**Kick-off: corded robotic pool cleaner**

Pool shops are asking us for a cleaner that owners of domestic pools up to 12 m long can drop in and leave. It must scrub and filter the floor, climb and scrub the walls, and work along the waterline. We plan for 20,000 a year.

Targets:
- Travel at least 10 m/min. Filter at least 14 m³/h.
- Hold 1 kg of wet debris and keep it in when the pump stops.
- Pools are up to 5 m deep, with chlorinated water and full sun. Protection is IP68.
- Ready for use, it stays within 460 mm long, 520 mm wide and 530 mm high, without the cable.
- At most 10 kg dry, without the cable.
- Owners will haul it out still full of water, by its handle or by its cable. Allow 250 N on either.
- The owner empties the filter, changes worn brushes and alters the course along the waterline by hand, without tools.

Fixed interfaces: the poolside supply gives 29 V DC, and the robot may draw 150 W from it. The supply carries the only switch. The lead is 18 m of floating cable, 10 mm across, with two 1.5 mm² cores. It arrives finished, with a sealed plug at the robot's end.

We work as any appliance maker does: our own plastics moulding and assembly, with suppliers for castings, forgings, pressings, machined and sintered metal, extrusions, springs, rubber, foam, textiles, electronics, motors, seals and fasteners.

Please come back with a layout, the sizes that settle it, and an honest list of what still has to be tested.

The designer's answer:

**What holds it on a wall**

The wall is the hard case. On the floor weight presses the robot down; on a wall only water can. A centrifugal pump that discharges sideways would filter well, but its jet would not press the robot against the wall. I therefore stand a propeller pump in the middle, drawing water in through the bottom and throwing it out through the top. Jet and suction together should give about 10 N, an estimate to be tested. If the flooded robot is 0.3 kg heavy in water, it weighs 3 N there, and the tracks need a friction coefficient of 3/10 = 0.3. That weight is set with foam: one float under the shell, on the gearmotor's side, so that it levels the robot as well. Foam at the top of the handle tilts the robot on the wall so that it works along the waterline.

**One drive or two**

Two drive motors would steer, but the second adds about 1 kg and another shaft seal. I take one reversing gearmotor. It turns a pulley on the near side, whose track runs round both brush rollers. The rollers carry the drive across to the far track. The price is that the robot cannot steer itself; the handle's setting and the reversals make the course.

Pulleys and roller wheels have 27 teeth at 8.6 mm, so at 52 rpm the track runs 27 × 8.6 × 52 = 12.1 m/min. The brush tips, at 44.6 mm radius, run at 14.6 m/min, so they slip and scrub. With a friction coefficient of 1, the surface can push back with 13 N at most, or 13 × 0.0446 = 0.6 N m. The gearmotor gives 2.5 N m, and 4.7 at its peak; the rest is for seals, wet bushes, bending the track and dirt.

Peak torque pulls the track with 4.7/0.037 = 127 N. I mould the track in TPU, 2% short, and stretch it on to 70 N, so the slack side keeps about 6 N. That needs no tensioner, but creep will eat into it: below 64 N the slack side goes loose at peak torque, so a tensioner or a lower torque limit must be worked out before release. The strands leave the pulley almost parallel, so it carries about 140 N. It runs in the body's wall and on a stub of the side plate, not on the gearmotor's shaft. A loose stainless pin passes the torque through the wall.

The rollers are PVC tubes 328 mm apart, on fixed 8 mm stainless axles. Their nylon bushes run wet, with 0.4 mm of play because nylon swells. They will wear, at a rate still to be tested, but there are no roller seals to fail. The brushes are soft mats wrapped round the tube, their edges pressed into a groove, so they change with the roller in place.

**Water and dirt**

The impeller is 77 mm across with 34 mm of pitch. At 2,900 rpm it would move 27 m³/h without slip, over an annulus of 4,510 mm². I expect 16. The pump motor gives 0.25 N m and I estimate a need of 0.24, which is a thin margin; if the bench shows more, the impeller's pitch must come down.

A filter opened from above would have to come out past pump and outlet. I load from below: the lid carries the bag and comes away with it, held by two finger latches. The owner has to turn the robot over. Two inlets of 122 × 24 mm pass 16 m³/h at 0.76 m/s, and a silicone flap on each keeps dirt in. The bag stands on two wire hoops, one on either side of the motor box, and holds about 5 litres. Eight windows of 48 × 16 mm in the body's ends drain the robot when it is lifted; suction holds their flaps shut at work.

**Dry motors at 5 m**

Both motors and the board share one box of glass-filled PP, closed from below by a ribbed cover with eighteen screws on a nitrile gasket. At 5 m the water presses with 49 kPa, which is 1.15 kN over the 91 × 258 mm inside the gasket line, and it presses the joint shut. Taken as simply supported over 90 mm, the cover's ribs see about 38 MPa. The screwed edges will lower that, but it needs a long soak test. Each shaft has a lip seal 8 × 22 × 7. Handbooks allow a plain one about 50 kPa at low speed but only about 20 near 3,000 rpm, so the pump's must become a pressure-rated type. Moulded seats are not true enough for bearing and seals, so they are bored after moulding, each shaft's seats in one set-up. The gearmotor's four screws pass through the wall, so each has an O-ring.

The motors draw 5.2 A at 24 V, or 125 W. The 18 m lead has about 0.42 Ω, drops up to 2.2 V and loses up to 11 W. The board pulses the remaining voltage down to 24 V. About 90 W leaves as shaft power; the other 35 W must pass through plastic walls into the water. Both motors have thermal cut-outs.

**Hauled out full**

With the hand in the middle, 250 N puts 125 N on each side plate. The handle hangs on two balls 391 mm apart, so the grip sees 250 × 391/4 = 24 N m, or 25 with the handle askew, about 18 MPa in its ASA section. With the hand at the grip's end, the nearer plate takes up to 250 × (195.5 + 113)/391 = 197 N. Round the handle's slot the plate is 3.2 mm thick, against 2.5 elsewhere. Each ball sits in a slider with 88 mm of travel, and a sprung latch gives it four settings. With the sliders at opposite ends the handle stands atan(88/391) = 12.7° askew and springs 10 mm wider.

The cable cannot be threaded through a small hole, because its plug is already fitted. A two-part clamp closes on it and slides down an open slot in the body's wall, which takes the pull. The side plate's 30 mm hole passes the plug and is closed by a split grommet.

**How 20,000 a year shapes the pieces**

That volume pays for injection moulds. The large outer pieces are ASA for the sun, mostly 2.5 to 2.8 mm thick with 0.7° of draft; the body's side walls thin from 4 mm at the bottom to 2.3 at the rim. A thermoformed shell would lack the outlet duct and the screw bosses, which moulding gives in the same piece. Sliders, latches, toothed wheels and pulleys are acetal. Grip and roller tubes have one section throughout, so they are extruded and sawn. The drive pin, with a socket at one end and a hexagon at the other, is metal injection moulded; the axles are turned from bar. Flaps and bag panels are die cut, and the bag is sewn. Motors, the 608 bearing, seals, connectors and screws are bought.

**Putting it together**

The motor box is closed, leak tested and given its impeller on the bench. It drops with its guard onto four posts in the body. The drive pin goes in from outside, then plug and cable clamp, trim float and shell. A nest holds the rollers while the tracks are stretched on. The side plates slide home on tongues and are screwed from below through the lid's opening; grommet and handle follow. The lid with its bag goes in last. For service, the lid opening gives access to the plates' screws. The shell's screws lie above the rollers, so handle, plates, tracks and rollers have to come off before the shell does.

**Check against the brief**

- 20,000 a year: met by the processes chosen; not costed.
- Travel 10 m/min: met, 12.1 at the gearmotor's rated speed.
- Flow 14 m³/h: to be tested; I expect 16 with a clean bag.
- Climbing and the waterline: to be tested; they hang on the 10 N and the friction of wet tile. One float leaves a small roll moment. If the robot slips or rolls, the trim float must change in size or place.
- 1 kg of debris: met for room, with 5 litres; the flaps' sealing is to be tested.
- Pools up to 12 m: met for widths up to 7 m if the supply stands by the middle of a long side: 3.5 m back from the water, as is usual, √(6² + 7²) = 9.2 across and 5 down make 17.7 of the lead's 18 m. From one end it is missed, with 3.5 + 12 + 5 = 20.5 m; the buyer has yet to be asked for a longer lead or for that place.
- Size: met; 417 mm long, 470 wide with the handle square and under 480 askew, 475 high.
- Mass 10 kg: met by estimate, 8.5 kg; to be weighed.
- 5 m and IP68: open until the pump's seal is changed, then to be tested, with the cover's ribs and the box's temperature the points to watch.
- Chlorine and sun: to be tested. ASA outside and 316 stainless for most metal in the water should last, but the latch springs are 304 and the lid latches' wave washers 301, which may pit; both must become 316. Chlorine also attacks acetal, so the grade for sliders, latches and toothed wheels has to be settled by soaking.
- 29 V, 150 W: met in steady running, about 136 W with the lead's loss, but not yet at peak. At the drive's peak of 2.3 A, (4 + 2.3) × 24 V would already be 151 W without that loss, so the controller must hold both motors together to 135 W, a limit the design doesn't have yet. With the lead's 11 W that makes 146 W and leaves 4 W for the board. The pump motor is then pulsed down from 96 W to 135 − 2.3 × 24 = 80 W, which for that moment costs some flow and some hold on the wall, so the climbing test must include it.
- 250 N on the handle: met in the grip, at 18 MPa against about 45 at ASA's yield; float housings, arms, balls, sliders, side plates and screws are to be tested. 250 N on the cable: to be tested.
- Work without tools: met for filter and course; the hand force to press in a new brush is to be tested.

design.py (build123d, millimetres) builds the pieces and their assembly, and ends with product, the parts list, where each made piece names the folder of its shop programs. Its other words: bodies: what moves as one, the first standing still; joins: how the copies of a body hold; joints: a tree, each at 0 in the pose drawn; after: joints that move first; holds_by: the pair that keeps a setting, or hand, or load; lifted: off the floor for this move; stops: copies that meet at the end of a range; loops: pins that close a linkage; couples: gears, screws, belts and cables; rolls: how it runs on the floor; springs: their two ends; cables: drawn only; order: each copy with the way it comes from, and how far; show: about six seconds of the product at work; comes_out: pulls right out; along: threaded on before the wire is fixed; flexes: a piece that bends as the hinge; limbs: a latch, tab or flap that bends as part of its piece; yearly: how many are made in a year; spec: the ratings, loads, sizes and flows of such a product; turn: leaves its place by turning; drives: what moves each axis; tools: tool points with their payload. Part 1 of 3:

FILE: design.py
"""Robotic pool cleaner: x is travel, y is across, z is up."""
import math
from functools import cache

from build123d import *


DRAFT, PIN_DRAFT = 0.7, 0.55
WALL = 2.5
ROOT, SMALL_ROOT = 1.2, 0.8  # radii of inside corners: between walls, and where a neighbour runs close
SHUT_DRAFT = 3  # of a window's edge at which the mould's halves shut on each other
PILOT = {2.9: 2.3, 3.5: 2.8, 4.2: 3.4}  # thread-forming screws
CLEAR = {2.9: 3.2, 3.5: 3.9, 4.2: 4.6}

# Pieces at the sides are drawn with x along the robot, y up, and z outward from its middle.
NEAR = Plane.XZ.location
FAR = Rot(0, 0, 180) * NEAR
SIDES = (NEAR, FAR)
TURNS = (Rot(0, 0, 0), Rot(0, 0, 180))
FLIP = Rot(180, 0, 0)

# Running gear
ROLLER_X, ROLLER_Z = 164, 44
PULLEY_Z = 135
GUIDE_X, GUIDE_Z, GUIDE_R = 64, 104, 20
STUB_D, STUB_END = 16, 196
TEETH, TOOTH_PITCH, TRACK_TEETH, TRACK_LUGS = 27, 8.6, 119, 48
PITCH_R = TEETH * TOOTH_PITCH / (2 * math.pi)
TRACK_IN, TRACK_OUT = 167, 189
BAND_IN, BAND_OUT, TOOTH_TIP, LUG_TIP = -1.2, 2.4, -4.2, ROLLER_Z - PITCH_R  # from the pitch line; the lugs stand on the floor
# The track, TPU of 95 Shore A, is moulded 2% short and stretched on to 70 N, half its peak pull. It is drawn free, so it lies in its wheels
STRETCH, WHEEL_PULL, GUIDE_PULL = 0.02, 1, 2.4
RIM_BORE, HUB_D, BUSH_D, HUB_FACE = 61, 18, 12, 181
WEB_PORTS, BUSH_PORTS = (6, 17, 10), (8, 27.5, 5.5)  # number, pitch radius and size of the holes that flood and drain a roller
AXLE_D, AXLE_END, AXLE_SEAT, AXLE_CHAMFER = 8, 201.6, 183.2, 0.8
BUSH_FACE, BUSH_FLANGE, BUSH_R = 182.7, 1.7, 38  # a roller floats 0.5 each way between the plates' bosses
TUBE_D, TUBE_BORE, TUBE_END, TUBE_KEYS = 56, 51, 156.5, 4
GROOVE_MOUTH, GROOVE_W, GROOVE_FLOOR, GROOVE_WALL, MAT_GAP = 5.4, 8.4, 23.4, 1.7, 1.6  # the tube's groove for both edges of a mat
BRUSH_R, BRUSH_BASE, BRUSH_LENGTH, FINS = 44.6, 31, 156, 16
FIN_PARTS, CROSS_FINS = 4, 11
BRUSH_BORE = TUBE_D - 1.2  # stretched onto the tube
HEX = 10
PIN_D, PIN_START, PIN_SHOULDER, PIN_END, SHAFT_FLATS = 14, 144, 160, 177, 6

# Body and shell. A level is height, half length, bow of the ends, half width, corner radius.
FLOOR_Z, SEAM_Z, BODY_X, BODY_Y, KNEE_Z = 15, 173, 110.5, 165.5, 68
BODY_LEVELS = [(FLOOR_Z, BODY_X, 0, BODY_Y, 13), (KNEE_Z, BODY_X, 0, BODY_Y, 13), (113, 146, 8, BODY_Y, 24), (SEAM_Z, 176, 13, BODY_Y, 27)]
BODY_WALLS = [(3.4, 4), (2.8, 3.4), (3.5, 3), (3.1, 2.3)]  # at the ends and at the sides
SHELL_WALL, SKIRT_Z = 2.8, 168.5
SHELL_LEVELS = [(SEAM_Z, 176.5, 13, 166, 28), (186, 174, 15, 165.6, 32), (198, 170, 18, 165.2, 36), (212, 162, 19, 164.8, 39), (226, 151.5, 19, 164.3, 40),
                (240, 139, 19, 163.8, 41), (252, 126.5, 18, 163.2, 42), (262, 113.5, 16, 162.2, 42), (269, 101, 14, 160.3, 41), (273, 89, 12, 157.5, 38), (275, 76, 10, 153, 34)]
BUMPER_Y, BUMPER_Z, BUMPER_RAMP = 99, 185, 30
BAND = [(200, -78, 0), (200, 78, 0), (96, 108, 0), (-96, 108, 0), (-200, 78, 0), (-200, -78, 0), (-96, -108, 0), (96, -108, 0)]
BAND_RISE = 3.5
GILLS = [(195, 222, 158.5, 121), (224, 256, 139.5, 122)]  # ledge, top, and the place of the notch
DOME_R, GRILLE_D, GRILLE_Z, GRILLE_EAR = 81, 97, 281, 57
DUCT_D, DUCT_Z = 80, 236
GRILLE_FLAT, GATE_POCKET = GRILLE_EAR + 9.7, 0.8  # room for the vestiges of the grille's and the pads' gates
VENTS, VENT_W, VENT_Z = 4, 6, 271  # notches that let the air under the crown out into the outlet
GILL_VENT, PAD_VENT, PAD_VENT_AT = 2.6, 2, (49, 141)
BADGE = (144, 26, 90, 0.6)  # place, length, width and depth of the label's recess
PAD_X, PAD_Y, PAD_Z, PAD_TOP, PAD_SCREW = 17, 93, 268, 286, (49, 128)
PAD = [(PAD_X, PAD_Y, 8, 0.75), (98, PAD_Y, 5, 1.4), (93, 135, 25, 1.05), (66, 159.5, 25, 0.4), (PAD_X, 159.5, 8, 0.3)]
PAD_GROOVES = (34, 49, 64)
SHELL_SCREWS, SHELL_FOOT = [(sx * 159, sy * 66) for sx in (-1, 1) for sy in (-1, 1)], SEAM_Z + 5
# Each side plate has four tongues, screwed from below to the roofs of channels in the body's wall
TONGUES, TONGUE_SCREW, TONGUE_TIP = [(s * x, h) for s in (-1, 1) for x, h in ((60, 48), (88, 156))], 153, 147
TONGUE_W, TONGUE_H, TONGUE_T, TONGUE_BOSS = 13.6, 10, 2.2, 15
CABLE_X, CABLE_Z, CABLE_D, CABLE_GRIP = 60, 140, 10, 9.2
GROMMET_HOLE, CABLE_SLOT = 30, 14  # the plate's hole passes the finished lead with its plug and nut; the body's slot is open to its rim
DRAIN_Y, DRAIN_Z, DRAIN_PEG_Z, DRAIN_LENGTH = (-84, -28, 28, 84), 35, 52, 226
STRIP_LENGTH, STRIP_PEGS, STRIP_Y, STRIP, COLLAR_D = 108, (-46, 0, 46), 56, 2.2, 6.4
FLAP, FLAP_SET = 2, 1.7  # 70 Shore A, free and under its strip
SNAP_W, SNAP_T, SNAP_BARB, SNAP_HOLE = 4.8, 3, 0.5, 5.8  # a barbed peg, and the round hole that passes it in flap or cloth
# One float over the gearmotor levels the robot and leaves it about 0.3 kg heavy in water, so that its 10 N of jet and suction let it climb
TRIM_X, TRIM_Y, TRIM_FOOT_Y, TRIM_STEP, TRIM_TOP = 120, 133, 141, 200, 264

# Side plate
PLATE_RIM, PLATE_SKIRT, PLATE_UPPER, PLATE_FIELD, PLATE_PAD, PLATE_TOP = 192, 169.5, 197.5, 201.5, 205, 246
PLATE_FOOT = [(194, 14.5, 10), (204, 55, 34), (147, 110, 150), (113.5, 133, 2)]
PLATE_HEAD = [(92, 186, 200), (58, PLATE_TOP, 24)]
CORNER_PAD = [(114, 14.5, 1, 0.45), *PLATE_FOOT[:2], (145, 111.9, 1, 0.2), (113, 73, 85, 0.2)]
STRIPE = [(22, 99, 11.5, 13, 1), (108, 119, 13, 13, 5), (127, 165, 13.5, 14, 1)]
SLOT_Z, SLOT_LENGTH, SLOT_WIDTH = 203, 108, 14
RECESS_LENGTH, RECESS_WIDTH, RECESS_Z = 124, 26, 196.7
RECESS_BACK = 193.5  # the wall round the slot is thicker inward, since the robot is lifted by it
STUB_RIB_X, STUB_RIB, STUB_RIB_SPAN, STUB_RIB_TIP = 4.5, 1.1, (70, 173), 191  # two ribs hold the pulley's stub against the track's pull
NOTCH_X, NECK, NOSE_D, SEAT = 14, 20, 13.8, 217
# Each arm turns on a ball in its slider, which lets the handle stand askew by SKEW degrees
BALL_D, BALL_Z, BALL_PLAY, STUD_D, STUD_FLAT, STUD_END, SLIDER_DOME, BOSS_Z, SKEW = 10.5, 195.5, 0.15, 7.2, 3, SEAT - 2.2, 8.5, 201.5, 13
SLIDER_BACK, SLIDER_LIPS, RAIL_Z = RECESS_BACK - 2.3, (8, 11), 210.8
BUTTON_X, BUTTON_Z, LATCH_TRAVEL, LATCH_X, LATCH_STEM = 14, 229, 14, 36.4, 19
LATCH_BACK, LATCH_FACE, LATCH_FRONT, LATCH_TOP = 181.5, 184, SLIDER_BACK - 1.5, 208.5
COVER_SCREWS = [(-30, 228), (30, 228)]
SPRING_D, SPRING_WIRE, SPRING_FOOT, SPRING_LENGTH, SPRING_Z, CHANNEL_FLOOR = 7.5, 0.7, 187, 37, 177, 172.5

# Handle: y runs from the pivot along the arm.
LEAN, FOLD_BACK, FOLD_ON = 1.5, 91.8, 112.3  # from upright, until the float housings lie on the shell or over the front wheels
ARM = [(8.7, -10, 9.5), (23.5, 95, 650), (19.5, 267, 6)]
ARM_CROWN, ARM_DEPTH, ARM_SEAM = (125, 235, 570, 80), 19, 13  # place and height of the apex, radius along and across
SHIELD = [(60, 190, 95), (55, 258, 5), (0, 286, 118), (-55, 258, 5), (-60, 190, 95), (0, 149, 8)]
SHIELD_CROWN, SHIELD_RIM, SHIELD_SPAN = (170, 225, 540, 540), 194, (152, 272)
BULB_ROWS = [(199, 1, 152, 272), (175, 0.98, 155, 271), (150, 0.91, 166, 269.5), (130, 0.78, 186, 268), (118, 0.64, 206, 267), (113, 0.55, 217, 266.5)]
BULB_SCREWS, BULB_SEAT = [(-37, 228), (37, 228)], 183.5
FOAM_FOOT, FOAM_PLAY = 122, 0.15
GRIP_Y, GRIP_W, GRIP_H, GRIP_PORT = 248, 34, 22, 11
GRIP_END = BULB_ROWS[-1][0]
# The robot is lifted by the grip's screws, so each sits on a pad between two ribs that span the housing's floor
GRIP_SEAT, GRIP_PAD_W, GRIP_RIB, GRIP_RIB_X, GRIP_RIB_TOP = GRIP_END + 5.5, 7.6, 1.5, 5, FOAM_FOOT - 0.5

# Lid and bag
LID_X, LID_Y, LID_TOP = 106, 161, FLOOR_Z + WALL
INLET, INLET_W, INLET_L, INLET_TOP, FLAP_PEG_X = (56, -54), 24, 122, 45, 35
BOLT_Y, BOLT_TRAVEL, BOLT_Z, BOLT_TOP = 122, 8, 11.5, 23
LIP_X, LIP_Y, LIP_TOP, CLIP_Z = 95, 136, 36, 30
HOOP_X, HOOP_Y, HOOP_TOP, HOOP_R, WIRE, HOOP_FOOT, SOCKET_TOP = 82, 124, 196, 20, 3, 18, 30
CLOTH, HEM_Z, VALLEY_Z, FOLD_R = 1, 19, 88, 3
BAG_Y, SEAM = LIP_Y + 1, 10  # ease over the lip, and seam allowance

# Motor unit
BOX_Z, BOX_X, BOX_Y, BOX_WALL, BOX_STEP, BOX_TOP, TOWER_Y = 109, 45, 128.2, 3, 186, 222, 42
FLANGE_X, FLANGE_Y, FLANGE = 58, 142, 4
BOX_SCREWS = [(sx * x, y) for sx in (-1, 1) for x, y in [(35, -136), *[(52.5, 44 * k) for k in range(-3, 4)], (35, 136)]]
POSTS, POST_TOP, POST_HOLLOW = [(sx * 30, sy * 154) for sx in (-1, 1) for sy in (-1, 1)], 106.5, 90
SPIGOT_D, SPIGOT_TOP, EAR_TOP = 6.4, 111.5, 115  # the posts' pilots locate the motor unit
POST_SLOT = 2.4  # slots along y take up the shrinkage's scatter between the two pairs of posts
GASKET_X, GASKET_Y, COVER = 45.5, 129, 4.4
MOTOR_FACE, MOTOR_Z, MOTOR_LENGTH = 124, PULLEY_Z + 12, 88
MOTOR_SCREWS = [(sx * 24.75, MOTOR_Z + sz * 24.75) for sx in (-1, 1) for sz in (-1, 1)]  # M4 on a 70 circle
MOTOR_SEAT, PILOT_D, PILOT_SEAT, DRIVE_SEAL, TOWER_FACE, SHAFT_END = 127, 18, 18.03, 134.5, 141.5, 156
SEAL_RELIEF = 19.8  # cores out the tower behind the drive's seal
GLAND_D, GLAND_DEPTH, SEAL_HEAD = 7.6, 1.15, 10  # for an O-ring 4 x 1.5 under each of the gearmotor's screws
PUMP_FACE, PUMP_EAR, PUMP_FOOT = 206, 6, 114
PUMP_SCREWS = [(sx * 27.5, sy * 27.5) for sx in (-1, 1) for sy in (-1, 1)]
PUMP_BEARING, PUMP_SEAL, PUMP_LIP, BEARING_SEAT = 212, 219, 226, 21.97  # one bore takes the pump's pilot, a 608 and a seal 8 x 22 x 7
IMPELLER_Z, IMPELLER_D, IMPELLER_HUB, IMPELLER_PITCH, BLADES, SHAFT_TOP = 240, 77, 13.5, 34, 3, 256
BLADE_T, BLADE_EDGE, BLADE_FLAT = 2.6, 1, 0.3  # a blade keeps its thickness over this share of its width, and tapers to both edges
BLADE_ROOT = 4.5  # a blade thickens toward the hub, where its thrust bends it most
SOCKET_Y, BOARD_Z, BOARD_Y, BOARD_W, BOARD_L, BOARD = 92, 163, 83, 72, 78, 1.6
BOARD_PLUGS = {"J1": (-24, 20), "J2": (-21, -24), "J3": (12, -31)}  # supply, drive motor, pump motor
PLUG_PITCH = {"J1": 3.96, "J2": 3, "J3": 5.5}  # JST VH, Molex Micro-Fit 3.0, Molex Mini-Fit Jr
BOARD_HOLES, BOARD_WINDOW = [(sx * 31, sy * 34) for sx in (-1, 1) for sy in (-1, 1)], 14
SACHET, SACHET_Y = (56, 40, 12), -73
CLAMP_Y, CLAMP_SPAN, CLAMP_L, CRADLE_H = 156.5, 11, 12, 12
GUARD_X, GUARD_Y, GUARD_Z, GUARD_TOP, MESH = 63, 145, 94, 131, 14

# Cable float
FLOAT_L, FLOAT_D, FLOAT_WALL, FLOAT_AT, FLOAT_TURN = 150, 72, 2, (-329, 352), 18
FLOAT_PIN_X, FLOAT_PIN_Y = 58, 12


def slope(height, draft=DRAFT):
    return abs(height) * math.tan(math.radians(draft))


def both(half):
    """A symmetric outline from its right half."""
    return [*half, *[(-c[0], *c[1:]) for c in reversed(half) if c[0]]]


def rect(w, h, r=0, x=0, y=0):
    return [(x + sx * w / 2, y + sy * h / 2, r) for sx, sy in ((1, -1), (1, 1), (-1, 1), (-1, -1))]


def outline(corners, z=0, inset=0, wall=0):
    """Anticlockwise corners (x, y, radius, share of the inset that the next edge takes), moved inward and rounded."""
    n, points = len(corners), [Vector(c[0], c[1], z) for c in corners]
    ways = [(points[(i + 1) % n] - points[i]).normalized() for i in range(n)]
    moves = [inset * (c[3] if len(c) > 3 else 1) + wall for c in corners]
    turns = [math.atan2(ways[i - 1].cross(ways[i]).Z, ways[i - 1].dot(ways[i])) for i in range(n)]
    points = [p + (ways[i] * moves[i - 1] - ways[i - 1] * moves[i]) / math.sin(turns[i]) for i, p in enumerate(points)]
    radii = [c[2] and max(c[2] - math.copysign(1, t) * min(moves[i - 1], moves[i]), 0.4) for i, (c, t) in enumerate(zip(corners, turns))]
    legs, done = [r * math.tan(abs(t) / 2) for r, t in zip(radii, turns)], set()
    for i in sorted(range(n), key=legs.__getitem__):
        for k in ((i - 1) % n, (i + 1) % n):
            room = (points[k] - points[i]).length
            legs[i] = min(legs[i], (room - legs[k] if k in done else room / 2) - 0.1)
        done.add(i)
    edges = []
    for i in range(n):
        k, leave = (i + 1) % n, points[i] + ways[i] * legs[i]
        if legs[i] > 0:
            edges.append(Edge.make_tangent_arc(points[i] - ways[i - 1] * legs[i], ways[i - 1], leave))
        edges.append(Edge.make_line(leave, points[k] - ways[i] * legs[k]))
    return Wire(edges)


def stack(corners, *levels, wall=0):
    """A drafted or chamfered body through levels (z, inset) of one outline."""
    return Solid.make_loft([outline(corners, z, inset, wall) for z, inset in levels], ruled=True)


def block(corners, root, tip, draft=DRAFT):
    """Has the outline at its tip and grows toward its root."""
    return stack(corners, (root, -slope(tip - root, draft)), (tip, 0))


def pin(x, y, z0, z1, d):
    return Solid.make_cylinder(d / 2, abs(z1 - z0), Plane((x, y, min(z0, z1))))


def peg(x, y, root, tip, d, draft=DRAFT):
    """A boss or a cored hole, d across at its tip."""
    return Solid.make_cone(d / 2 + slope(tip - root, draft), d / 2, abs(tip - root), Plane((x, y, root), z_dir=(0, 0, tip - root)))


def cored(x, y, mouth, floor, d):
    """A blind hole, d across at its mouth, with just enough draft for its core pin."""
    return peg(x, y, mouth, floor, d - 2 * slope(floor - mouth, PIN_DRAFT), PIN_DRAFT)


def slab(x0, x1, y0, y1, z0, z1):
    return Solid.make_box(abs(x1 - x0), abs(y1 - y0), abs(z1 - z0), Plane((min(x0, x1), min(y0, y1), min(z0, z1))))


def turned(*points):
    """A round body from its half section (radius, z)."""
    return Solid.revolve(Face(Wire.make_polygon([(r, 0, z) for r, z in points])), 360, Axis.Z)


def led_in(mouth, floor, d, lead):
    """A cored hole about z, d across at its floor, with a chamfer at its mouth."""
    way, r = math.copysign(1, floor - mouth), d / 2 + slope(floor - mouth, PIN_DRAFT)
    return turned((0, mouth - way), (r + lead, mouth - way), (r + lead, mouth), (r, mouth + way * lead), (d / 2, floor), (0, floor))


def sharp(part, where, way):
    """The sharp edges of a part whose middles lie where it says: outside edges for way 1, inside corners for -1."""
    sides = {}
    for face in part.faces():
        for edge in face.edges():
            if where(edge @ 0.5):
                sides.setdefault(edge, (edge, []))[1].append(face.normal_at(edge @ 0.5))
    return [edge for edge, normals in sides.values() if len(normals) == 2 and way * normals[0].cross(normals[1]).dot(edge % 0.5) > 0.5]


def notches(part, where):
    return sharp(part, where, -1)


def on(z):
    return lambda p: abs(p.Z - z) < 0.01


def near(places, reach):
    return lambda p: any(math.dist((p.X, p.Y), at) < reach for at in places)


def rounded(form, radius, where):
    """The form with those edges rounded whose middles lie where it says."""
    return form.fillet(radius, [edge for edge in form.edges() if where(edge @ 0.5)])


def ports(count, radius, d, root, tip, start=0):
    return around(peg(radius, 0, root, tip, d, 1), count, start)


def around(shape, count, start=0):
    return [Rot(0, 0, start + 360 * k / count) * shape for k in range(count)]


def quarters(shape):
    return [*around(shape, 2), *around(shape.mirror(Plane.XZ), 2)]


def snap_peg(root, grip, leg, ramp=0):
    """Two barbed legs that run from y = root to past y = -grip; with a ramp they can be pulled out again."""
    half, tip = SNAP_W / 2, -grip - ramp - 2.8
    side = [(half - leg, root), (half - leg, tip), (half - 0.3, tip), (half + SNAP_BARB, -grip - ramp - 0.5), (half + SNAP_BARB, -grip - ramp), (half, -grip), (half, root)]
    return [Solid.extrude(Face(Wire.make_polygon([(s * x, y, -SNAP_T / 2) for x, y in side])), (0, 0, SNAP_T)) for s in (-1, 1)]


def snap_hole(x, y, z0, z1):
    return slab(x - SNAP_W / 2 - 0.1, x + SNAP_W / 2 + 0.1, y - SNAP_T / 2 - 0.15, y + SNAP_T / 2 + 0.15, z0, z1)


def plan(z, a, bow, b, r):
    """A section of body or shell: straight sides, bowed ends, round corners."""
    y = b - r
    if bow:
        big = (b * b + bow * bow) / (2 * bow)
        way = Vector(math.sqrt((big - r) ** 2 - y * y), y).normalized()
        x = a - big + way.X * (big - r)
    else:
        way, x = Vector(1, 0), a - r
    start, mid = Vector(x, y, z) + way * r, Vector(x, y, z) + (way + Vector(0, 1)).normalized() * r
    edges = []
    for s in (1, -1):
        at = lambda p, u=1, v=1: (s * u * p.X, s * v * p.Y, z)
        edges += [Edge.make_three_point_arc(at(start, 1, -1), (s * a, 0, z), at(start)) if bow else Edge.make_line(at(start, 1, -1), at(start)),
                  Edge.make_three_point_arc(at(start), at(mid), (s * x, s * b, z)), Edge.make_line((s * x, s * b, z), (-s * x, s * b, z)),
                  Edge.make_three_point_arc((-s * x, s * b, z), at(mid, -1), at(start, -1))]
    return Wire(edges)


# ---- Body and shell

def body_form(depth=0):
    """The tub's outside; at depth 1 its inside."""
    levels = [(z, a - depth * end, bow, b - depth * side, r - depth * side) for (z, a, bow, b, r), (end, side) in zip(BODY_LEVELS, BODY_WALLS)]
    if depth:
        levels[0] = (LID_TOP + WALL, *levels[0][1:])
    return Solid.make_loft([plan(*level) for level in levels], ruled=True)


def screw_pockets(grow=0):
    return [block(rect(17 + 2 * grow, 18 + 2 * grow, 3 + grow, x, y), 115, SEAM_Z - WALL + grow, 1) for x, y in SHELL_SCREWS]


def on_wall(x, foot, top, half):
    """What stands against the inside of the far wall from foot to top, and runs into it with a radius. half: its section's right half, for the draft's growth."""
    sections, (_, thick), (_, thin) = [], BODY_WALLS[0], BODY_WALLS[-1]
    for z in (foot, top):
        wall = BODY_Y - thick + (thick - thin) * (z - LID_TOP - WALL) / (SEAM_Z - LID_TOP - WALL)
        corners = half(slope(top - z, PIN_DRAFT))
        side = corners[-1][0]
        sections.append(outline([(x + u, y, r) for u, y, r in both([*corners, (side, wall - 0.2, ROOT), (side + 2, wall + 0.6, 0)])], z))
    return Solid.make_loft(sections, ruled=True)


def body_side_holes(side):
    holes = [pin(0, PULLEY_Z, 159, 170, HUB_D + 0.4), block(rect(12.8, 3.7, 0.5, 0, BOLT_Z + 1.6), 167, 160, 1)]
    channels = [block(rect(TONGUE_W + 0.4, h - LID_TOP + 0.1, 0, x, (h + LID_TOP - 0.1) / 2), BODY_Y + 1, TONGUE_TIP, PIN_DRAFT) for x, h in TONGUES]
    holes += [rounded(channel, SMALL_ROOT, lambda p: on(TONGUE_TIP)(p) and abs(p.X - x) > 1) for channel, (x, _) in zip(channels, TONGUES)]
    if side is FAR:
        holes += [pin(-CABLE_X, CABLE_Z, 159, 170, CABLE_D + 1), slab(-CABLE_X - CABLE_SLOT / 2, -CABLE_X + CABLE_SLOT / 2, CABLE_Z, SEAM_Z, 159, 170)]
    return [side * hole for hole in holes]


def body_end_holes(turn):
    holes = [block(rect(48, 16, 3, y, DRAIN_Z), BODY_X + 1, BODY_X - 6, 1) for y in DRAIN_Y]
    holes += [snap_hole(s * STRIP_Y + y, DRAIN_PEG_Z, BODY_X - 6, BODY_X + 1) for s in (-1, 1) for y in STRIP_PEGS]
    return [turn * Plane.YZ.location * hole for hole in holes]


def make_body():
    outer = body_form()
    with BuildPart() as body:
        add(outer)
        add(rounded(body_form(1), ROOT, on(LID_TOP + WALL)), mode=Mode.SUBTRACT)
        # rebate and ledge for the lid
        add(rounded(block(rect(2 * LID_X + 1, 2 * LID_Y + 1, 9.5), FLOOR_Z - 1, LID_TOP, 2), 0.5, on(LID_TOP)), mode=Mode.SUBTRACT)
        add(block(rect(2 * LID_X - 5, 2 * LID_Y - 4, 7), LID_TOP - 1, LID_TOP + 4, 2), mode=Mode.SUBTRACT)
        # pockets for the shell's screws, and ribs under the flared ends
        add([pocket & body_form(0.5) for pocket in screw_pockets(WALL)])
        add(screw_pockets(), mode=Mode.SUBTRACT)
        add([peg(x, y, SEAM_Z - 1, SHELL_FOOT, 9) for x, y in SHELL_SCREWS])
        fillet(notches(body, lambda p: on(SEAM_Z)(p) and near(SHELL_SCREWS, 5)(p)), ROOT)
        add([pin(x, y, SEAM_Z - 4, SHELL_FOOT, CLEAR[4.2]) for x, y in SHELL_SCREWS], mode=Mode.SUBTRACT)
        ribs = ((114, 141.5, 1.6), (135, 156.5, 2.2), (167, 171.3, 3), (SEAM_Z - 0.2, 171.4, 3.2))
        for y in (18, 48):
            add(quarters(Solid.make_loft([outline(rect(6, w, 0, x, y), z) for z, x, w in ribs], ruled=True) - body_form(0.5)))
        # posts for the motor unit
        foot = LID_TOP + WALL
        add([web for x, y in POSTS if y > 0 for web in around(on_wall(x, foot, POST_TOP, lambda grow: [(2.4 + grow, y + 3.1 + grow * 0.7, 0), (1 + grow, y + 4.6 + grow * 0.7, SMALL_ROOT)]), 2)])
        for x, y in POSTS:
            add(peg(x, y, foot, POST_TOP, 9, 0.6))
            add(Pos(x, y) * turned((0, POST_TOP), (SPIGOT_D / 2, POST_TOP), (SPIGOT_D / 2 - 0.05, SPIGOT_TOP - 0.5), (SPIGOT_D / 2 - 0.5, SPIGOT_TOP), (0, SPIGOT_TOP)))
            add([cored(x, y, SPIGOT_TOP, POST_HOLLOW + 2.5, PILOT[4.2]), cored(x, y, foot, POST_HOLLOW, 7.4)], mode=Mode.SUBTRACT)
        # channels for the plates' tongues, each with a boss on its roof
        for turn in TURNS:
            for x, h in TONGUES:
                channel = on_wall(x, LID_TOP, h + WALL, lambda grow: [(TONGUE_W / 2 + WALL + grow, TONGUE_TIP - WALL - grow, 2)]) + peg(x, TONGUE_SCREW, h + 1, h + TONGUE_BOSS, 8.4)
                add(turn * channel.fillet(ROOT, notches(channel, on(h + WALL))))
                add(turn * peg(x, TONGUE_SCREW, h + TONGUE_BOSS, h - 1, PILOT[4.2] - 0.2, PIN_DRAFT), mode=Mode.SUBTRACT)
        # a horseshoe rib spreads the cable's pull round its slot
        shoe = lambda grow: rect(2 * (CLAMP_SPAN + grow), 50 + 2 * grow, 6 + grow, -CABLE_X, CABLE_Z + 15)
        add(FAR * ((block(shoe(2), BODY_Y - 1, BODY_Y + 8) - block(shoe(0), BODY_Y + 9, BODY_Y - 2)) & block(rect(60, 80, 0, -CABLE_X, SKIRT_Z - 41), BODY_Y - 2, BODY_Y + 9)))
        # on each side: stubs for the guide wheels, a loop for the lid's latch
        stub = turned((0, BODY_Y - 1), (STUB_D / 2, BODY_Y - 1), (STUB_D / 2 - 0.3, STUB_END - 0.6), (STUB_D / 2 - 0.8, STUB_END), (5.7, STUB_END), (5.3, BODY_Y), (0, BODY_Y))
        for side in SIDES:
            add([side * Pos(s * GUIDE_X, GUIDE_Z) * stub for s in (-1, 1)])
            add(side * block(rect(22, 9, 2.5, 0, FLOOR_Z - 2.5), LID_Y + 0.7, BODY_Y, 1))
            add(body_side_holes(side), mode=Mode.SUBTRACT)
        # the roots of stubs and horseshoe, which the track and the cable pull at
        fillet(notches(body, lambda p: abs(abs(p.Y) - BODY_Y) < 0.01 and p.Z > KNEE_Z), SMALL_ROOT)
        for turn in TURNS:
            add(body_end_holes(turn), mode=Mode.SUBTRACT)
    return body.part


def shell_levels(wall, rise=0):
    """The shell's levels, moved in by wall and out by rise, square to the slope."""
    levels, last = [], len(SHELL_LEVELS) - 1
    for k, (z, a, bow, b, r) in enumerate(SHELL_LEVELS):
        below, above = SHELL_LEVELS[max(k - 1, 0)], SHELL_LEVELS[min(k + 1, last)]
        tilt = math.atan2(below[1] - above[1], above[0] - below[0])
        lift = math.sin(tilt) if 0 < k < last else k / last
        swell = rise * min(1, 0.35 + (last - k) * 0.25, 0.2 + k * 0.35)
        levels.append((z + (swell - wall) * lift, a + (swell - wall) * math.cos(tilt), bow, b - wall, r - wall))
    return levels


def level_at(levels, z):
    low, high = next((p, q) for p, q in zip(levels, levels[1:]) if p[0] <= z <= q[0])
    return [u + (v - u) * (z - low[0]) / (high[0] - low[0]) for u, v in zip(low, high)]


def gill(wall, ledge, top):
    """What a shingle-like step takes off the four shoulders."""
    sections = []
    for share in (0, 0.33, 0.67, 1):
        z, a, bow, b, r = level_at(shell_levels(wall), ledge - wall + share * (top - ledge))
        sections.append(plan(z, a + 1.2, bow, b + 1, r + 16 * (1 - share) ** 0.8))
    return slab(-200, 200, -180, 180, ledge - wall, top - wall) - Solid.make_loft(sections)


def pad_seats(wall):
    return quarters(block(rect(120, 100, 5 + wall, PAD_X + 59.6 - wall, PAD_Y + 49.6 - wall), 300, PAD_Z - wall, 2))


def grille_plan(grow, z0, z1):
    ears = [peg(0, s * GRILLE_EAR, z1, z0, 21 + 2 * grow, 2) for s in (-1, 1)]
    return peg(0, 0, z1, z0, GRILLE_D + 2 * grow, 2).fuse(*ears)


@cache
def shell_form(wall=0):
    """The shell's outside, or the room that lies by wall inside it."""
    form = Solid.make_loft([plan(*level) for level in shell_levels(wall)])
    for ledge, top, x, y in GILLS:
        form -= gill(wall, ledge, top)
        form -= quarters(peg(x, y, ledge + 40, ledge + 1.5 - wall, 8 + 2 * wall, 2))
    form += Solid.make_loft([plan(*level) for level in shell_levels(wall, BAND_RISE)]) & stack(BAND, (SEAM_Z - 1, -3), (290, 1), wall=wall)
    form += turned((0, 268), (DOME_R - wall, 268), (DOME_R - wall, 275.2 - wall), (68, 279 - wall), (GRILLE_D / 2 + 2, GRILLE_Z - wall), (0, GRILLE_Z - wall))
    return form - pad_seats(wall) - grille_plan(0.3 + wall, GRILLE_Z - 3 - wall, 290)


def shell_bead(z, out):
    _, a, bow, b, r = BODY_LEVELS[-1]
    return plan(z, a + out, bow, b + out, r + out)


def flare(wall, top):
    """The bumper's outside, or a face that lies by wall behind it."""
    return Solid.make_loft([shell_bead(SKIRT_Z + 1.5 + wall, 2.2 - wall * 0.6), shell_bead(BUMPER_Z + wall * 0.3, 10.3 - wall), shell_bead(top, 10.1 - wall * 0.85)], ruled=True)


def bumper_plan():
    return both([(200 - BUMPER_RAMP, -BUMPER_Y, 0), (200, BUMPER_RAMP - BUMPER_Y, 0), (200, BUMPER_Y - BUMPER_RAMP, 0), (200 - BUMPER_RAMP, BUMPER_Y, 0)])


def crown_vents(z0, z1, draft):
    return around(block(rect(11, VENT_W, 1, DUCT_D / 2 + 1.5, 0), z0, z1, draft), VENTS, 45)


def make_shell():
    place, length, width, depth = BADGE
    with BuildPart() as shell:
        add(shell_form())
        add([recess - Solid.make_loft([plan(*level) for level in shell_levels(0, BAND_RISE - depth)]) for recess in around(block(rect(length, width, 6, place, 0), 270, 205, 2), 2)],
            mode=Mode.SUBTRACT)
        # bead that laps over the body's rim, and a bumper on each end
        add(Solid.make_loft([shell_bead(SKIRT_Z, 2.9), shell_bead(SEAM_Z + 2, 2.7), shell_bead(SEAM_Z + 4, -0.5)], ruled=True))
        add((flare(0, BUMPER_Z + 4) - flare(2.8, BUMPER_Z + 5)) & block(bumper_plan(), SKIRT_Z, 200, 1))
        add(shell_form(SHELL_WALL), mode=Mode.SUBTRACT)
        add(Solid.make_loft([shell_bead(SKIRT_Z - 1, 0.6), shell_bead(SEAM_Z, 0.3)], ruled=True), mode=Mode.SUBTRACT)
        # room for the tracks behind the side plates
        add(around(block(rect(96, 10, 0, 0, BODY_Y + 5.7), 181, SKIRT_Z - 1, 0.6), 2) + around(block(rect(95, 10, 0, 0, BODY_Y + 4), SKIRT_Z - 1, SEAM_Z, 1), 2), mode=Mode.SUBTRACT)
        # outlet duct
        add(peg(0, 0, GRILLE_Z - 4, DUCT_Z, DUCT_D + 4.4))
        add(peg(0, 0, GRILLE_Z, DUCT_Z - 1, DUCT_D), mode=Mode.SUBTRACT)
        add(peg(0, 0, GRILLE_Z - 2.5, GRILLE_Z - 3 - ROOT, DUCT_D + 0.4, 45), mode=Mode.SUBTRACT)  # lead-in, clear of the radius under the grille's rim
        # a pocket under each pad takes the vestige of its gate
        add(quarters(block(rect(8, 3.4, 1, PAD_SCREW[0], PAD_Y + 1.5), PAD_Z + 0.5, PAD_Z - GATE_POCKET, 3)), mode=Mode.SUBTRACT)
        # air leaves at the crown, under each pad, and on a wall by the notches of the gills
        add(crown_vents(GRILLE_Z, VENT_Z, 3) + quarters(pin(*PAD_VENT_AT, PAD_Z - 4, PAD_Z + 1, 2 * PAD_VENT)), mode=Mode.SUBTRACT)
        add([hole for ledge, _, x, y in GILLS for hole in quarters(pin(x - 2.2, y, ledge - 2, ledge + 2, GILL_VENT))], mode=Mode.SUBTRACT)
        # bosses for the body's and the grille's screws, holes for the pads' screws
        add([peg(x, y, 222, SHELL_FOOT, 8.4, 0.6) & shell_form(SHELL_WALL / 2) for x, y in SHELL_SCREWS])
        add([peg(0, s * GRILLE_EAR, GRILLE_Z - 4, GRILLE_Z - 16, 7.5) for s in (-1, 1)])
        add([cored(x, y, SHELL_FOOT, 222, PILOT[4.2]) & Pos(0, 0, 1.2) * shell_form(SHELL_WALL) for x, y in SHELL_SCREWS], mode=Mode.SUBTRACT)
        add([cored(0, s * GRILLE_EAR, GRILLE_Z - 3, GRILLE_Z - 14, PILOT[3.5]) for s in (-1, 1)], mode=Mode.SUBTRACT)
        add(quarters(pin(*PAD_SCREW, PAD_Z - 4, PAD_Z + 1, CLEAR[3.5])), mode=Mode.SUBTRACT)
    return shell.part


def make_trim_float():
    room = Pos(0, 0.2) * shell_form(SHELL_WALL)
    uppers = [(x, h) for x, h in TONGUES if h > KNEE_Z]
    foot = uppers[0][1] + WALL
    with BuildPart() as foam:
        add(room & stack(rect(2 * TRIM_X, 60, 4, 0, -TRIM_Y - 30), (TRIM_STEP, 0), (TRIM_TOP, 1)))
        # its foot stands behind the bag, on the roofs of two channels and round their bosses
        add(stack(rect(2 * TRIM_X - 12, BODY_Y - 3.5 - TRIM_FOOT_Y, 4, 0, -(BODY_Y - 3.5 + TRIM_FOOT_Y) / 2), (foot, 0.7), (TRIM_STEP, 0)))
        add([peg(x, -TONGUE_SCREW, foot - 1, h + TONGUE_BOSS + 1, 8.8, 1) + peg(x, -TONGUE_SCREW, foot - 1, foot + ROOT, 8.8, 45) for x, h in uppers], mode=Mode.SUBTRACT)
    return foam.part


def pad_form(wall=0):
    form = stack(PAD, (PAD_Z - bool(wall), 0), (PAD_TOP - 4 - wall * 0.6, 12), (PAD_TOP - wall, 19), wall=wall * 1.2)
    groove = [(-1.2 - wall * 0.4, PAD_TOP - 3 - wall), (1.2 + wall * 0.4, PAD_TOP - 3 - wall), (5.2 + wall * 0.4, PAD_TOP + 1 - wall), (-5.2 - wall * 0.4, PAD_TOP + 1 - wall)]
    return form - [Solid.extrude(Face(Wire.make_polygon([(x + u, PAD_Y, z) for u, z in groove])), (0, 70, 0)) for x in PAD_GROOVES]


def make_right_pad():
    with BuildPart() as pad:
        add(pad_form())
        add(pad_form(WALL), mode=Mode.SUBTRACT)
        add(peg(*PAD_SCREW, PAD_TOP - 4, PAD_Z, 7.5))
        add([cored(*PAD_SCREW, PAD_Z, PAD_TOP - 5.5, PILOT[3.5]), pin(*PAD_VENT_AT, PAD_Z, PAD_TOP, PAD_VENT)], mode=Mode.SUBTRACT)
    return pad.part


def make_left_pad():
    with BuildPart() as pad:
        add(make_right_pad().mirror(Plane.YZ))
    return pad.part


def make_grille():
    with BuildPart() as grille:
        add([peg(0, 0, -3, 0, GRILLE_D - 0.3, 3), peg(0, 0, -3, -9, DUCT_D - 0.3, 1), *[peg(0, s * GRILLE_EAR, -3, 0, 20.7, 3) for s in (-1, 1)]])
        fillet(notches(grille, on(-3)), ROOT)
        add(peg(0, 0, -10, 1, DUCT_D - 4.6, 1), mode=Mode.SUBTRACT)
        # a flat on each ear's tip keeps the gate's vestige off the shell
        add(around(block(rect(20, 4, 0, 0, GRILLE_FLAT + 2), 1, -3, 3), 2), mode=Mode.SUBTRACT)
        # twelve spokes, a ring and a hub
        add(around(block(rect(DUCT_D / 2 - 5, 1.6, 0, DUCT_D / 4 + 0.7, 0), -0.5, -9, 1), 12))
        add([peg(0, 0, -0.5, -9, 53.5, 1) - peg(0, 0, -10, 0, 49.9, 1), peg(0, 0, -0.5, -9, 11, 1)])
        add([peg(0, 0, -10, -3, 6.5, 1), *crown_vents(-10, -3, 1)], mode=Mode.SUBTRACT)
        with Locations((0, GRILLE_EAR, 0), (0, -GRILLE_EAR, 0)):
            CounterBoreHole(CLEAR[3.5] / 2, 4.5, 1.2)
    return grille.part


# ---- Side plates and the handle's latches

def plate_form(wall=0):
    """The plate's outside with its raised field and corner pads, or the room behind it."""
    foot = both(PLATE_FOOT + PLATE_HEAD)
    field = both([*PLATE_FOOT, (90.5, 189.5, 1), (0, 159, 280)])
    field[-1] = (*field[-1], 0.45)
    if wall:
        form = rounded(stack(foot, (PLATE_SKIRT - 1, -0.3), (PLATE_UPPER - wall, 0.05), wall=wall), ROOT, on(PLATE_UPPER - wall))
        form += rounded(stack(field, (PLATE_UPPER - wall - 2, 0.55), (PLATE_UPPER - wall - 0.2, 0.6), (PLATE_FIELD - wall, 6), wall=wall), SMALL_ROOT, on(PLATE_FIELD - wall))
        corners = [(x, y, max(r, 6), *share) for x, y, r, *share in CORNER_PAD]
        pad = rounded(stack(corners, (PLATE_UPPER - wall - 2, 0.7), (PLATE_PAD - wall - 4.3, 0.75), (PLATE_PAD - wall, 5.6), wall=wall), ROOT, on(PLATE_PAD - wall))
    else:
        form = stack(foot, (PLATE_SKIRT, 0.3), (PLATE_RIM, 0), (PLATE_UPPER - 1, 0.08), (PLATE_UPPER, 1.1))
        form += stack(field, (PLATE_UPPER - 0.3, 1.2), (PLATE_FIELD, 7.5))
        pad = stack(CORNER_PAD, (PLATE_RIM, -0.5), (PLATE_PAD - 5.5, -0.35), (PLATE_PAD, 6))
    return form + pad + pad.mirror(Plane.YZ)


def button_notch():
    return block(rect(2 * BUTTON_X + 0.2, 60, 0.6, 0, BUTTON_Z - LATCH_TRAVEL + 30.5), PLATE_FIELD, LATCH_FACE + 0.3, SHUT_DRAFT)


def tongue_hole(x, h):
    return Solid.make_cylinder(CLEAR[4.2] / 2, TONGUE_T + 2, Plane((x, h + 0.5, TONGUE_SCREW), z_dir=(0, -1, 0)))


def rooted(form, corners, radius):
    """What stands behind the plate's field, with a radius round its root. corners: its outline."""
    form += stack(corners, (PLATE_FIELD - WALL, -2), (PLATE_FIELD - WALL + 0.5, -2))
    return form.fillet(radius, notches(form, on(PLATE_FIELD - WALL)))


def make_side_plate():
    inner = PLATE_FIELD - WALL + 0.5
    with BuildPart() as plate:
        add(plate_form())
        add(plate_form(WALL), mode=Mode.SUBTRACT)
        # the skirt covers only the gap above the brushes
        add(block(rect(440, 120, 0, 0, 56), PLATE_SKIRT - 2, PLATE_RIM, 2), mode=Mode.SUBTRACT)
        # centre stripe and handle slot
        for low, high, w0, w1, r in STRIPE:
            add(stack(both([(w0, low, r), (w1, high, r)]), (PLATE_FIELD - 0.7, 1), (PLATE_FIELD + 0.3, -0.4)), mode=Mode.SUBTRACT)
        recess = rect(RECESS_LENGTH, RECESS_WIDTH, RECESS_WIDTH / 2 - 0.5, 0, SLOT_Z)
        add(stack(recess, (RECESS_BACK, 0.5), (PLATE_UPPER - WALL + 0.5, -3.5)))
        add(stack(recess, (RECESS_Z, 1), (PLATE_UPPER + 0.2, -0.3)), mode=Mode.SUBTRACT)
        with BuildSketch(Plane.XY.offset(PLATE_RIM)):
            with Locations((0, SLOT_Z)):
                SlotOverall(SLOT_LENGTH, SLOT_WIDTH)
        extrude(amount=10, mode=Mode.SUBTRACT)
        # tongues, seats and ribs on the inside
        ribs = [(rect(216, 1.4, 0, 0, h), PLATE_RIM + 1) for h in (30, 70)] + [(rect(1.4, 114, 0, s * 88, 87), PLATE_RIM + 1.3) for s in (-1, 1)]
        for rib, tip in ribs:
            add(rooted(block(rib, inner, tip), rib, SMALL_ROOT))
        add([block(rect(ROLLER_X - 94, 1.4, 0, s * (ROLLER_X + 82) / 2, ROLLER_Z), PLATE_PAD - 2, PLATE_RIM + 1.1) & plate_form(WALL / 2) for s in (-1, 1)])
        for x, h in TONGUES:
            tongue = rect(TONGUE_W, TONGUE_H, ROOT + 0.2, x, h - TONGUE_H / 2)
            add(rooted(stack(tongue, (inner, -slope(inner - TONGUE_TIP, PIN_DRAFT)), (TONGUE_TIP + 1, -slope(1, PIN_DRAFT)), (TONGUE_TIP, 0.9)), tongue, ROOT))
            add([block(rect(TONGUE_W - 2 * TONGUE_T - 0.6, 2 * TONGUE_H, 0.5, x, h - TONGUE_T - TONGUE_H - 0.4), TONGUE_TIP - 1, inner - 0.5, PIN_DRAFT), tongue_hole(x, h)], mode=Mode.SUBTRACT)
        for s in (-1, 1):
            add([peg(s * ROLLER_X, ROLLER_Z, PLATE_PAD - 2, AXLE_SEAT, 14), peg(s * GUIDE_X, GUIDE_Z, inner, TRACK_OUT + 1.4, 20.5)])
            add([Pos(s * ROLLER_X, ROLLER_Z) * led_in(AXLE_SEAT, AXLE_END + 0.7, AXLE_D + 0.1, 1.2), Pos(s * GUIDE_X, GUIDE_Z) * led_in(TRACK_OUT + 1.4, inner - 0.8, STUB_D - 0.3, 0.7)],
                mode=Mode.SUBTRACT)
            add(block(rect(3.6, 29, 0, s * (BUTTON_X + 0.8), 230), PLATE_UPPER - 2, LATCH_FACE + 0.3))
        add([peg(0, PULLEY_Z, inner, TRACK_OUT + 1.4, 14.5), peg(0, PULLEY_Z, TRACK_OUT + 1.4, PIN_END + 3, BUSH_D - 0.6, 0.6), peg(0, PULLEY_Z, PIN_END + 3, PIN_END + 2, BUSH_D - 1.8, 30)])
        add(peg(0, PULLEY_Z, PIN_END, inner - 1.2, 6.8), mode=Mode.SUBTRACT)
        add([peg(x, h, PLATE_UPPER - 2, LATCH_BACK - 0.3, 7.2) for x, h in COVER_SCREWS])
        bosses = near([(0, PULLEY_Z), *COVER_SCREWS, *[(s * x, h) for s in (-1, 1) for x, h in ((GUIDE_X, GUIDE_Z), (ROLLER_X, ROLLER_Z))]], 11)
        fillet([edge for z in (PLATE_UPPER, PLATE_FIELD, PLATE_PAD) for edge in notches(plate, on(z - WALL)) if bosses(edge @ 0.5)], ROOT)
        low, high = STUB_RIB_SPAN
        add([block(rect(STUB_RIB, high - low, 0, s * STUB_RIB_X, (low + high) / 2), inner, STUB_RIB_TIP, PIN_DRAFT) & plate_form(WALL / 2) for s in (-1, 1)])
        add([cored(x, h, LATCH_BACK - 0.3, PLATE_UPPER - 2.5, PILOT[3.5]) for x, h in COVER_SCREWS], mode=Mode.SUBTRACT)
        add(button_notch(), mode=Mode.SUBTRACT)
        # ring that marks the cable's hole
        add(Pos(-CABLE_X, CABLE_Z, PLATE_FIELD) * turned((6, 0.1), (6.6, -0.25), (GROMMET_HOLE / 2 - 0.8, -0.25), (GROMMET_HOLE / 2 - 0.2, 0.1)), mode=Mode.SUBTRACT)
    return plate.part


def make_cable_plate(plate=None):
    with BuildPart() as drilled:
        add(plate or make_side_plate())
        with Locations((-CABLE_X, CABLE_Z, PLATE_FIELD)):
            Hole(GROMMET_HOLE / 2, 10)
    return drilled.part


def ball(r):
    return Pos(0, 0, BALL_Z) * Solid.make_sphere(r)


def stud_socket():
    """The tapered hole with a flat that takes the ball stud's stem."""
    return peg(0, 0, BALL_Z, STUD_END, STUD_D + 0.1, PIN_DRAFT) & block(rect(2 * STUD_D, 2 * STUD_D, 0, 0, STUD_FLAT + 0.05 - STUD_D), BALL_Z, STUD_END, PIN_DRAFT)


def ball_seat():
    """The bore through which the ball comes in from behind, and its seat."""
    r = BALL_D / 2 + BALL_PLAY
    return peg(0, 0, LATCH_FACE, BALL_Z, 2 * r, PIN_DRAFT) + (ball(r) & slab(-9, 9, -9, 9, BALL_Z, BALL_Z + 4))


def make_slider():
    inside, (low, high), skew = RECESS_BACK - 0.15, SLIDER_LIPS, math.radians(SKEW)
    with BuildPart() as slider:
        # flange, chamfered behind; it runs between the plate and the cover's rails, above the latch's lowered teeth
        add(stack(rect(25, low + high, 3, 0, (high - low) / 2), (SLIDER_BACK, 0.7), (SLIDER_BACK + 0.7, 0), (inside, 0.05)))
        neck = stack(rect(NECK, SLOT_WIDTH - 0.4, SLOT_WIDTH / 2 - 0.3), (inside, 0), (BALL_Z + SLIDER_DOME + 1, 0.15))
        add([neck & slab(-15, 15, -15, 15, inside, RECESS_Z), neck & ball(SLIDER_DOME)])
        add([peg(0, 0, SLIDER_BACK + 0.3, LATCH_FACE + 0.8, NOSE_D), peg(0, 0, LATCH_FACE + 0.8, LATCH_FACE + 0.3, NOSE_D - 1, 45)])
        # the stem swings along the slot in a flared throat
        throat = [outline(rect(STUD_D / math.cos(skew) + 2 * out * math.tan(skew) + 0.7, w, w / 2 - 0.15), BALL_Z + out) for out, w in ((2, STUD_D + 0.8), (SLIDER_DOME + 1, STUD_D + 1.6))]
        add([ball_seat(), Solid.make_loft(throat, ruled=True)], mode=Mode.SUBTRACT)
    return slider.part


def make_ball_stud():
    tip, neck = STUD_D / 2, BALL_Z + SLIDER_DOME - 1
    with BuildPart() as stud:
        add(ball(BALL_D / 2) & slab(-9, BALL_D / 2 - 0.4, -9, 9, BALL_Z - 3.5, BALL_Z + 9))  # the gate lies on its small flat
        add(turned((0, BALL_Z), (tip + slope(STUD_END - BALL_Z, PIN_DRAFT), BALL_Z), (tip, STUD_END - 0.4), (tip - 0.4, STUD_END), (0, STUD_END)))
        # a flat keeps it from turning in the arm
        add(block(rect(2 * STUD_D, 2, 0, 0, STUD_FLAT + slope(STUD_END - neck, PIN_DRAFT) + 1), STUD_END + 1, neck, PIN_DRAFT), mode=Mode.SUBTRACT)
        add([cored(0, 0, STUD_END, BALL_Z + 3, PILOT[3.5]), peg(0, 0, BALL_Z - 4, BALL_Z + 1, 4, 3)], mode=Mode.SUBTRACT)
    return stud.part

def make_handle_latch():
    low, high, top = SLOT_Z - 9, LATCH_TOP, PLATE_TOP - 3
    with BuildPart() as latch:
        add(stack(both([(LATCH_X, low, 1), (LATCH_X, high, 2), (LATCH_STEM, high, 0), (LATCH_STEM, top, 1)]), (LATCH_BACK, 0), (LATCH_FACE, 0.05)))
        # three chamfered teeth leave two notches
        add(stack(rect(2 * LATCH_X, high - low, 2, 0, (low + high) / 2), (LATCH_FACE, 0.05), (LATCH_FRONT - 0.7, 0.15), (LATCH_FRONT, 0.85)))
        half = NOSE_D / 2 + 0.3
        notch = both([(half, SLOT_Z - half, half - 0.2), (half, high - 1.5, 0), (half + 2.5, high + 1, 0)])
        add([Pos(s * NOTCH_X, 0) * block(notch, LATCH_FRONT + 1, LATCH_FACE) for s in (-1, 1)], mode=Mode.SUBTRACT)
        add([block(rect(8.4, 9, 1, x, (low + high) / 2), LATCH_BACK - 1, LATCH_FRONT - 2, 1) for x in (-2 * NOTCH_X - 0.8, 0, 2 * NOTCH_X + 0.8)], mode=Mode.SUBTRACT)
        # ribbed button
        add(block(rect(2 * BUTTON_X - 0.6, top - BUTTON_Z - 0.4, 1, 0, (top + BUTTON_Z) / 2), LATCH_FACE - 0.2, PLATE_UPPER - 0.6))
        add([block(rect(2 * BUTTON_X - 3, 1, 0, 0, BUTTON_Z + 2 + 2.5 * k), PLATE_UPPER - 0.7, PLATE_UPPER, 20) for k in range(5)])
        add(block(rect(2 * BUTTON_X - 5, 9, 1, 0, (top + BUTTON_Z) / 2), LATCH_BACK - 1, PLATE_UPPER - 3, 1), mode=Mode.SUBTRACT)
        # lug on the spring
        add(block(rect(7, 3.4, 0.5, 0, SPRING_FOOT + SPRING_LENGTH + 1.75), LATCH_BACK, SPRING_Z - 3.5))
    return latch.part


def spring_channel(grow=0):
    return block(rect(8.2 + 2 * grow, SPRING_LENGTH + 3.6 + 2 * grow, 1 + grow, 0, SPRING_FOOT + SPRING_LENGTH / 2 + 1.8),
                 LATCH_BACK - 0.3 - grow, CHANNEL_FLOOR - grow)


def make_latch_cover():
    face, side, end = LATCH_BACK - 0.3, LATCH_X + 2.5, SLOT_LENGTH / 2 + 2
    with BuildPart() as cover:
        add(stack(both([(side, 184, 3), (side, RAIL_Z - 1.2, 1), (end, RAIL_Z - 1.2, 1), (end, RAIL_Z + 7, 3), (side - 3, 238, 3)]), (face - WALL, 0.05), (face, 0)))
        add(spring_channel(2))
        fillet(notches(cover, on(face - WALL)), ROOT)
        # guides for the latch, and two rails with ramped ends that keep the slider in its slot
        add([stack(rect(2, 19, 0.5, s * (LATCH_X + 1.3), 199.5), (face, 0), (LATCH_FACE - 1.3, 0.03), (LATCH_FACE - 0.8, 0.5)) for s in (-1, 1)])
        rail = lambda s, z, start, t: outline(rect(end - 1 - start, t, 0, s * (end - 1 + start) / 2, RAIL_Z + 1.2), z)
        add([Solid.make_loft([rail(s, face, LATCH_STEM + 0.5, 2.4), rail(s, SLIDER_BACK - 1.7, LATCH_STEM + 0.7, 2.1), rail(s, SLIDER_BACK - 0.15, LATCH_STEM + 4, 2)], ruled=True) for s in (-1, 1)])
        fillet(notches(cover, lambda p: on(face)(p) and abs(abs(p.Y - RAIL_Z - 1.2) - 1.2) < 0.1), SMALL_ROOT)
        add(spring_channel(), mode=Mode.SUBTRACT)
        fillet(notches(cover, on(CHANNEL_FLOOR)), SMALL_ROOT)
        with Locations(*[(x, h, face) for x, h in COVER_SCREWS]):
            Hole(CLEAR[3.5] / 2)
    return cover.part


def make_latch_spring():
    with BuildPart() as spring:
        with BuildSketch():
            Circle(SPRING_D / 2)
            Circle(SPRING_D / 2 - SPRING_WIRE, mode=Mode.SUBTRACT)
        extrude(amount=SPRING_LENGTH)
    return spring.part


# ---- Handle

def crown(shape, drop=0):
    """All that lies under a face curved both ways."""
    y, z, along, across = shape
    sag = across - math.sqrt(across ** 2 - 70 ** 2)
    top, low = z - drop, z - 110
    section = Wire([Edge.make_three_point_arc((-70, y, top - sag), (0, y, top), (70, y, top - sag)),
                    *Wire.make_polygon([(70, y, top - sag), (70, y, low), (-70, y, low), (-70, y, top - sag)], close=False).edges()])
    axis = Axis((0, y, z - along), (1, 0, 0))
    return Solid.revolve(Face(section).rotate(axis, -24), 48, axis)


def under_arm(depth=ARM_DEPTH):
    y, z, along, _ = ARM_CROWN
    return Solid.make_cylinder(along - depth, 140, Plane((-70, y, z - along), x_dir=(0, 0, -1), z_dir=(1, 0, 0)))


def arm_form(wall=0):
    return stack(both(ARM), (SHIELD_RIM - 2, -0.6), (240, 0.4), wall=wall) & crown(ARM_CROWN, wall)


def shield_form(wall=0):
    return stack(SHIELD, (SHIELD_RIM - bool(wall), 0), (230, 0.36), wall=wall) & crown(SHIELD_CROWN, wall)


def softened(form, radius):
    top = max(form.faces(), key=lambda f: f.center().Z)
    return form.fillet(radius, top.edges())


def make_handle_arm():
    with BuildPart() as arm:
        add(softened(shield_form(), 3))
        add(softened(arm_form(), 3) - under_arm())
        # seam along the arm's flanks
        add((stack(both(ARM), (SHIELD_RIM - 2, -1), (240, 0)) & under_arm(ARM_SEAM) & slab(-30, 30, -20, 200, SHIELD_RIM, 240)) - under_arm())
        add(softened(shield_form(WALL), ROOT), mode=Mode.SUBTRACT)
        add(softened(arm_form(WALL), ROOT) - slab(-30, 30, SHIELD_CROWN[0] + 65, 280, 180, 240), mode=Mode.SUBTRACT)
        add((stack(SHIELD, (SHIELD_RIM, 0.5), (235, 0)) - stack(SHIELD, (SHIELD_RIM, 2.2), (235, 2.7))) & slab(-21, 21, 140, 200, 180, 240) & crown(ARM_CROWN, WALL / 2))
        # pivot boss: it rides on the slider's dome, and its screw draws the ball stud against a web
        boss = [peg(0, 0, 230, BOSS_Z, 11.6, PIN_DRAFT), peg(0, 0, 230, SEAT - 1.5, 17.6), *around(block(rect(1.6, 5, 0, 0, -6.3), 230, BOSS_Z + 2, PIN_DRAFT), 4)]
        add([part & crown(ARM_CROWN, WALL / 2) for part in boss])
        add([ball(SLIDER_DOME + BALL_PLAY), stud_socket(), pin(0, 0, SEAT - 3, SEAT + 1, CLEAR[3.5]), pin(0, 0, SEAT, 226, 10)], mode=Mode.SUBTRACT)
        # bosses for the float housing
        add([peg(x, y, 230, BULB_SEAT + WALL, 8.4) & crown(SHIELD_CROWN, WALL / 2) for x, y in BULB_SCREWS])
        fillet(notches(arm, near(BULB_SCREWS, 5)), ROOT)
        add([cored(x, y, BULB_SEAT + WALL, 217, PILOT[4.2]) for x, y in BULB_SCREWS], mode=Mode.SUBTRACT)
    return arm.part


def bulb_pockets(grow=0, floor=BULB_SEAT):
    wide, top = grow - slope(floor - BULB_SEAT, 4), floor + grow
    return [rounded(block(rect(44 + 2 * wide, 22 + 2 * wide, 7 + wide, math.copysign(51, x), y), 105, top, 4), ROOT + grow, on(top)) for x, y in BULB_SCREWS]


def bulb_form(wall=0, floor=BULB_SEAT):
    """The housing's outside, or the room that lies by wall inside it, with round corners."""
    (low, high), sections, least = SHIELD_SPAN, [], WALL + wall + 1.8 if wall else 0
    for z, wide, y0, y1 in BULB_ROWS:
        corners = [(x * wide, y0 + (y - low) * (y1 - y0) / (high - low), max(r * wide, least)) for x, y, r in SHIELD]
        sections.append(outline(corners, z + wall, WALL + 0.4, wall * 0.9))
    form = Solid.make_loft(sections)
    if wall < WALL:
        return form - bulb_pockets(wall, floor)
    form = rounded(form, ROOT, on(GRIP_END + wall)) - bulb_pockets(wall, floor)
    return form.fillet(ROOT, sharp(form, lambda p: p.Z < BULB_SEAT + 2 * WALL, 1))


def grip_outline(grow=0):
    return rect(GRIP_W + 2 * grow, GRIP_H + 2 * grow, 9 + grow, 0, GRIP_Y)


def grip_seat(x):
    """The pad under one of the grip's screws and its two ribs, with a radius round their roots. The ribs run into the housing's wall at both ends."""
    floor = GRIP_END + WALL
    ribs = [block(rect(GRIP_RIB, 80, 0, x + s * GRIP_RIB_X, GRIP_Y), floor, GRIP_RIB_TOP) for s in (-1, 1)]
    seat = block(rect(2 * GRIP_RIB_X, GRIP_PAD_W, 0, x, GRIP_Y), floor, GRIP_SEAT) + ribs + block(rect(20, 90, 0, x, GRIP_Y), GRIP_END, floor)
    return seat.fillet(SMALL_ROOT, notches(seat, lambda p: p.Z < GRIP_SEAT - 0.1))


def make_float_housing():
    with BuildPart() as bulb:
        add(bulb_form())
        add(bulb_form(WALL) - [grip_seat(s * GRIP_PORT) for s in (-1, 1)], mode=Mode.SUBTRACT)
        # collar for the grip, on two ribs
        add(block(grip_outline(2.2), GRIP_END + 0.5, GRIP_END - 9, 1))
        fillet(notches(bulb, on(GRIP_END)), SMALL_ROOT)
        add([Solid.make_loft([outline(rect(w, h, 0, s * 5, GRIP_Y - GRIP_H / 2 - 1 - h / 2), z) for z, w, h in ((GRIP_END + 0.5, 2.2, 10), (GRIP_END - 8, 1.8, 1.6))], ruled=True) for s in (-1, 1)])
        add(block(grip_outline(0.15), GRIP_END - 10, GRIP_END, 1), mode=Mode.SUBTRACT)
        add([pin(x, y, BULB_SEAT - 1, BULB_SEAT + 4, CLEAR[4.2]) for x, y in BULB_SCREWS], mode=Mode.SUBTRACT)
        add([peg(s * GRIP_PORT, GRIP_Y, GRIP_SEAT + 1, GRIP_END - 1, CLEAR[3.5], PIN_DRAFT) for s in (-1, 1)], mode=Mode.SUBTRACT)
        add(block(rect(6, GRIP_H - 2 * WALL, 2, 0, GRIP_Y), GRIP_END + 4, GRIP_END - 1, 1), mode=Mode.SUBTRACT)  # floods the grip
    return bulb.part


def make_handle_float():
    rim = BULB_ROWS[0][0]
    with BuildPart() as foam:
        add(bulb_form(WALL + FOAM_PLAY, rim + 2) & slab(-70, 70, 140, 280, FOAM_FOOT, rim))
        # pad that the arm's shield holds down
        add(block(both([(8, 175, 6), (26, 200, 6), (26, 257, 6)]), rim - 1, SHIELD_CROWN[1], 3) & crown(SHIELD_CROWN, WALL - 0.2))
    return foam.part


def grip_section():
    """The grip's outline and its three hollows, two of them screw ports."""
    ports = [Wire.make_circle(PILOT[3.5] / 2, Plane((s * GRIP_PORT, 0, 0))) for s in (-1, 1)]
    side, waist = GRIP_W / 2 - 4.5, GRIP_PORT - 3.6
    hollow = both([(side, -GRIP_H / 2 + WALL, 2), (side, -3.6, 1), (waist, -3.6, 2), (waist, 3.6, 2), (side, 3.6, 1), (side, GRIP_H / 2 - WALL, 2)])
    hollow = [(x - math.copysign(1.5, x) * (abs(y) > 4), y, r) for x, y, r in hollow]
    return outline(rect(GRIP_W, GRIP_H, 9)), [outline(hollow), *ports]
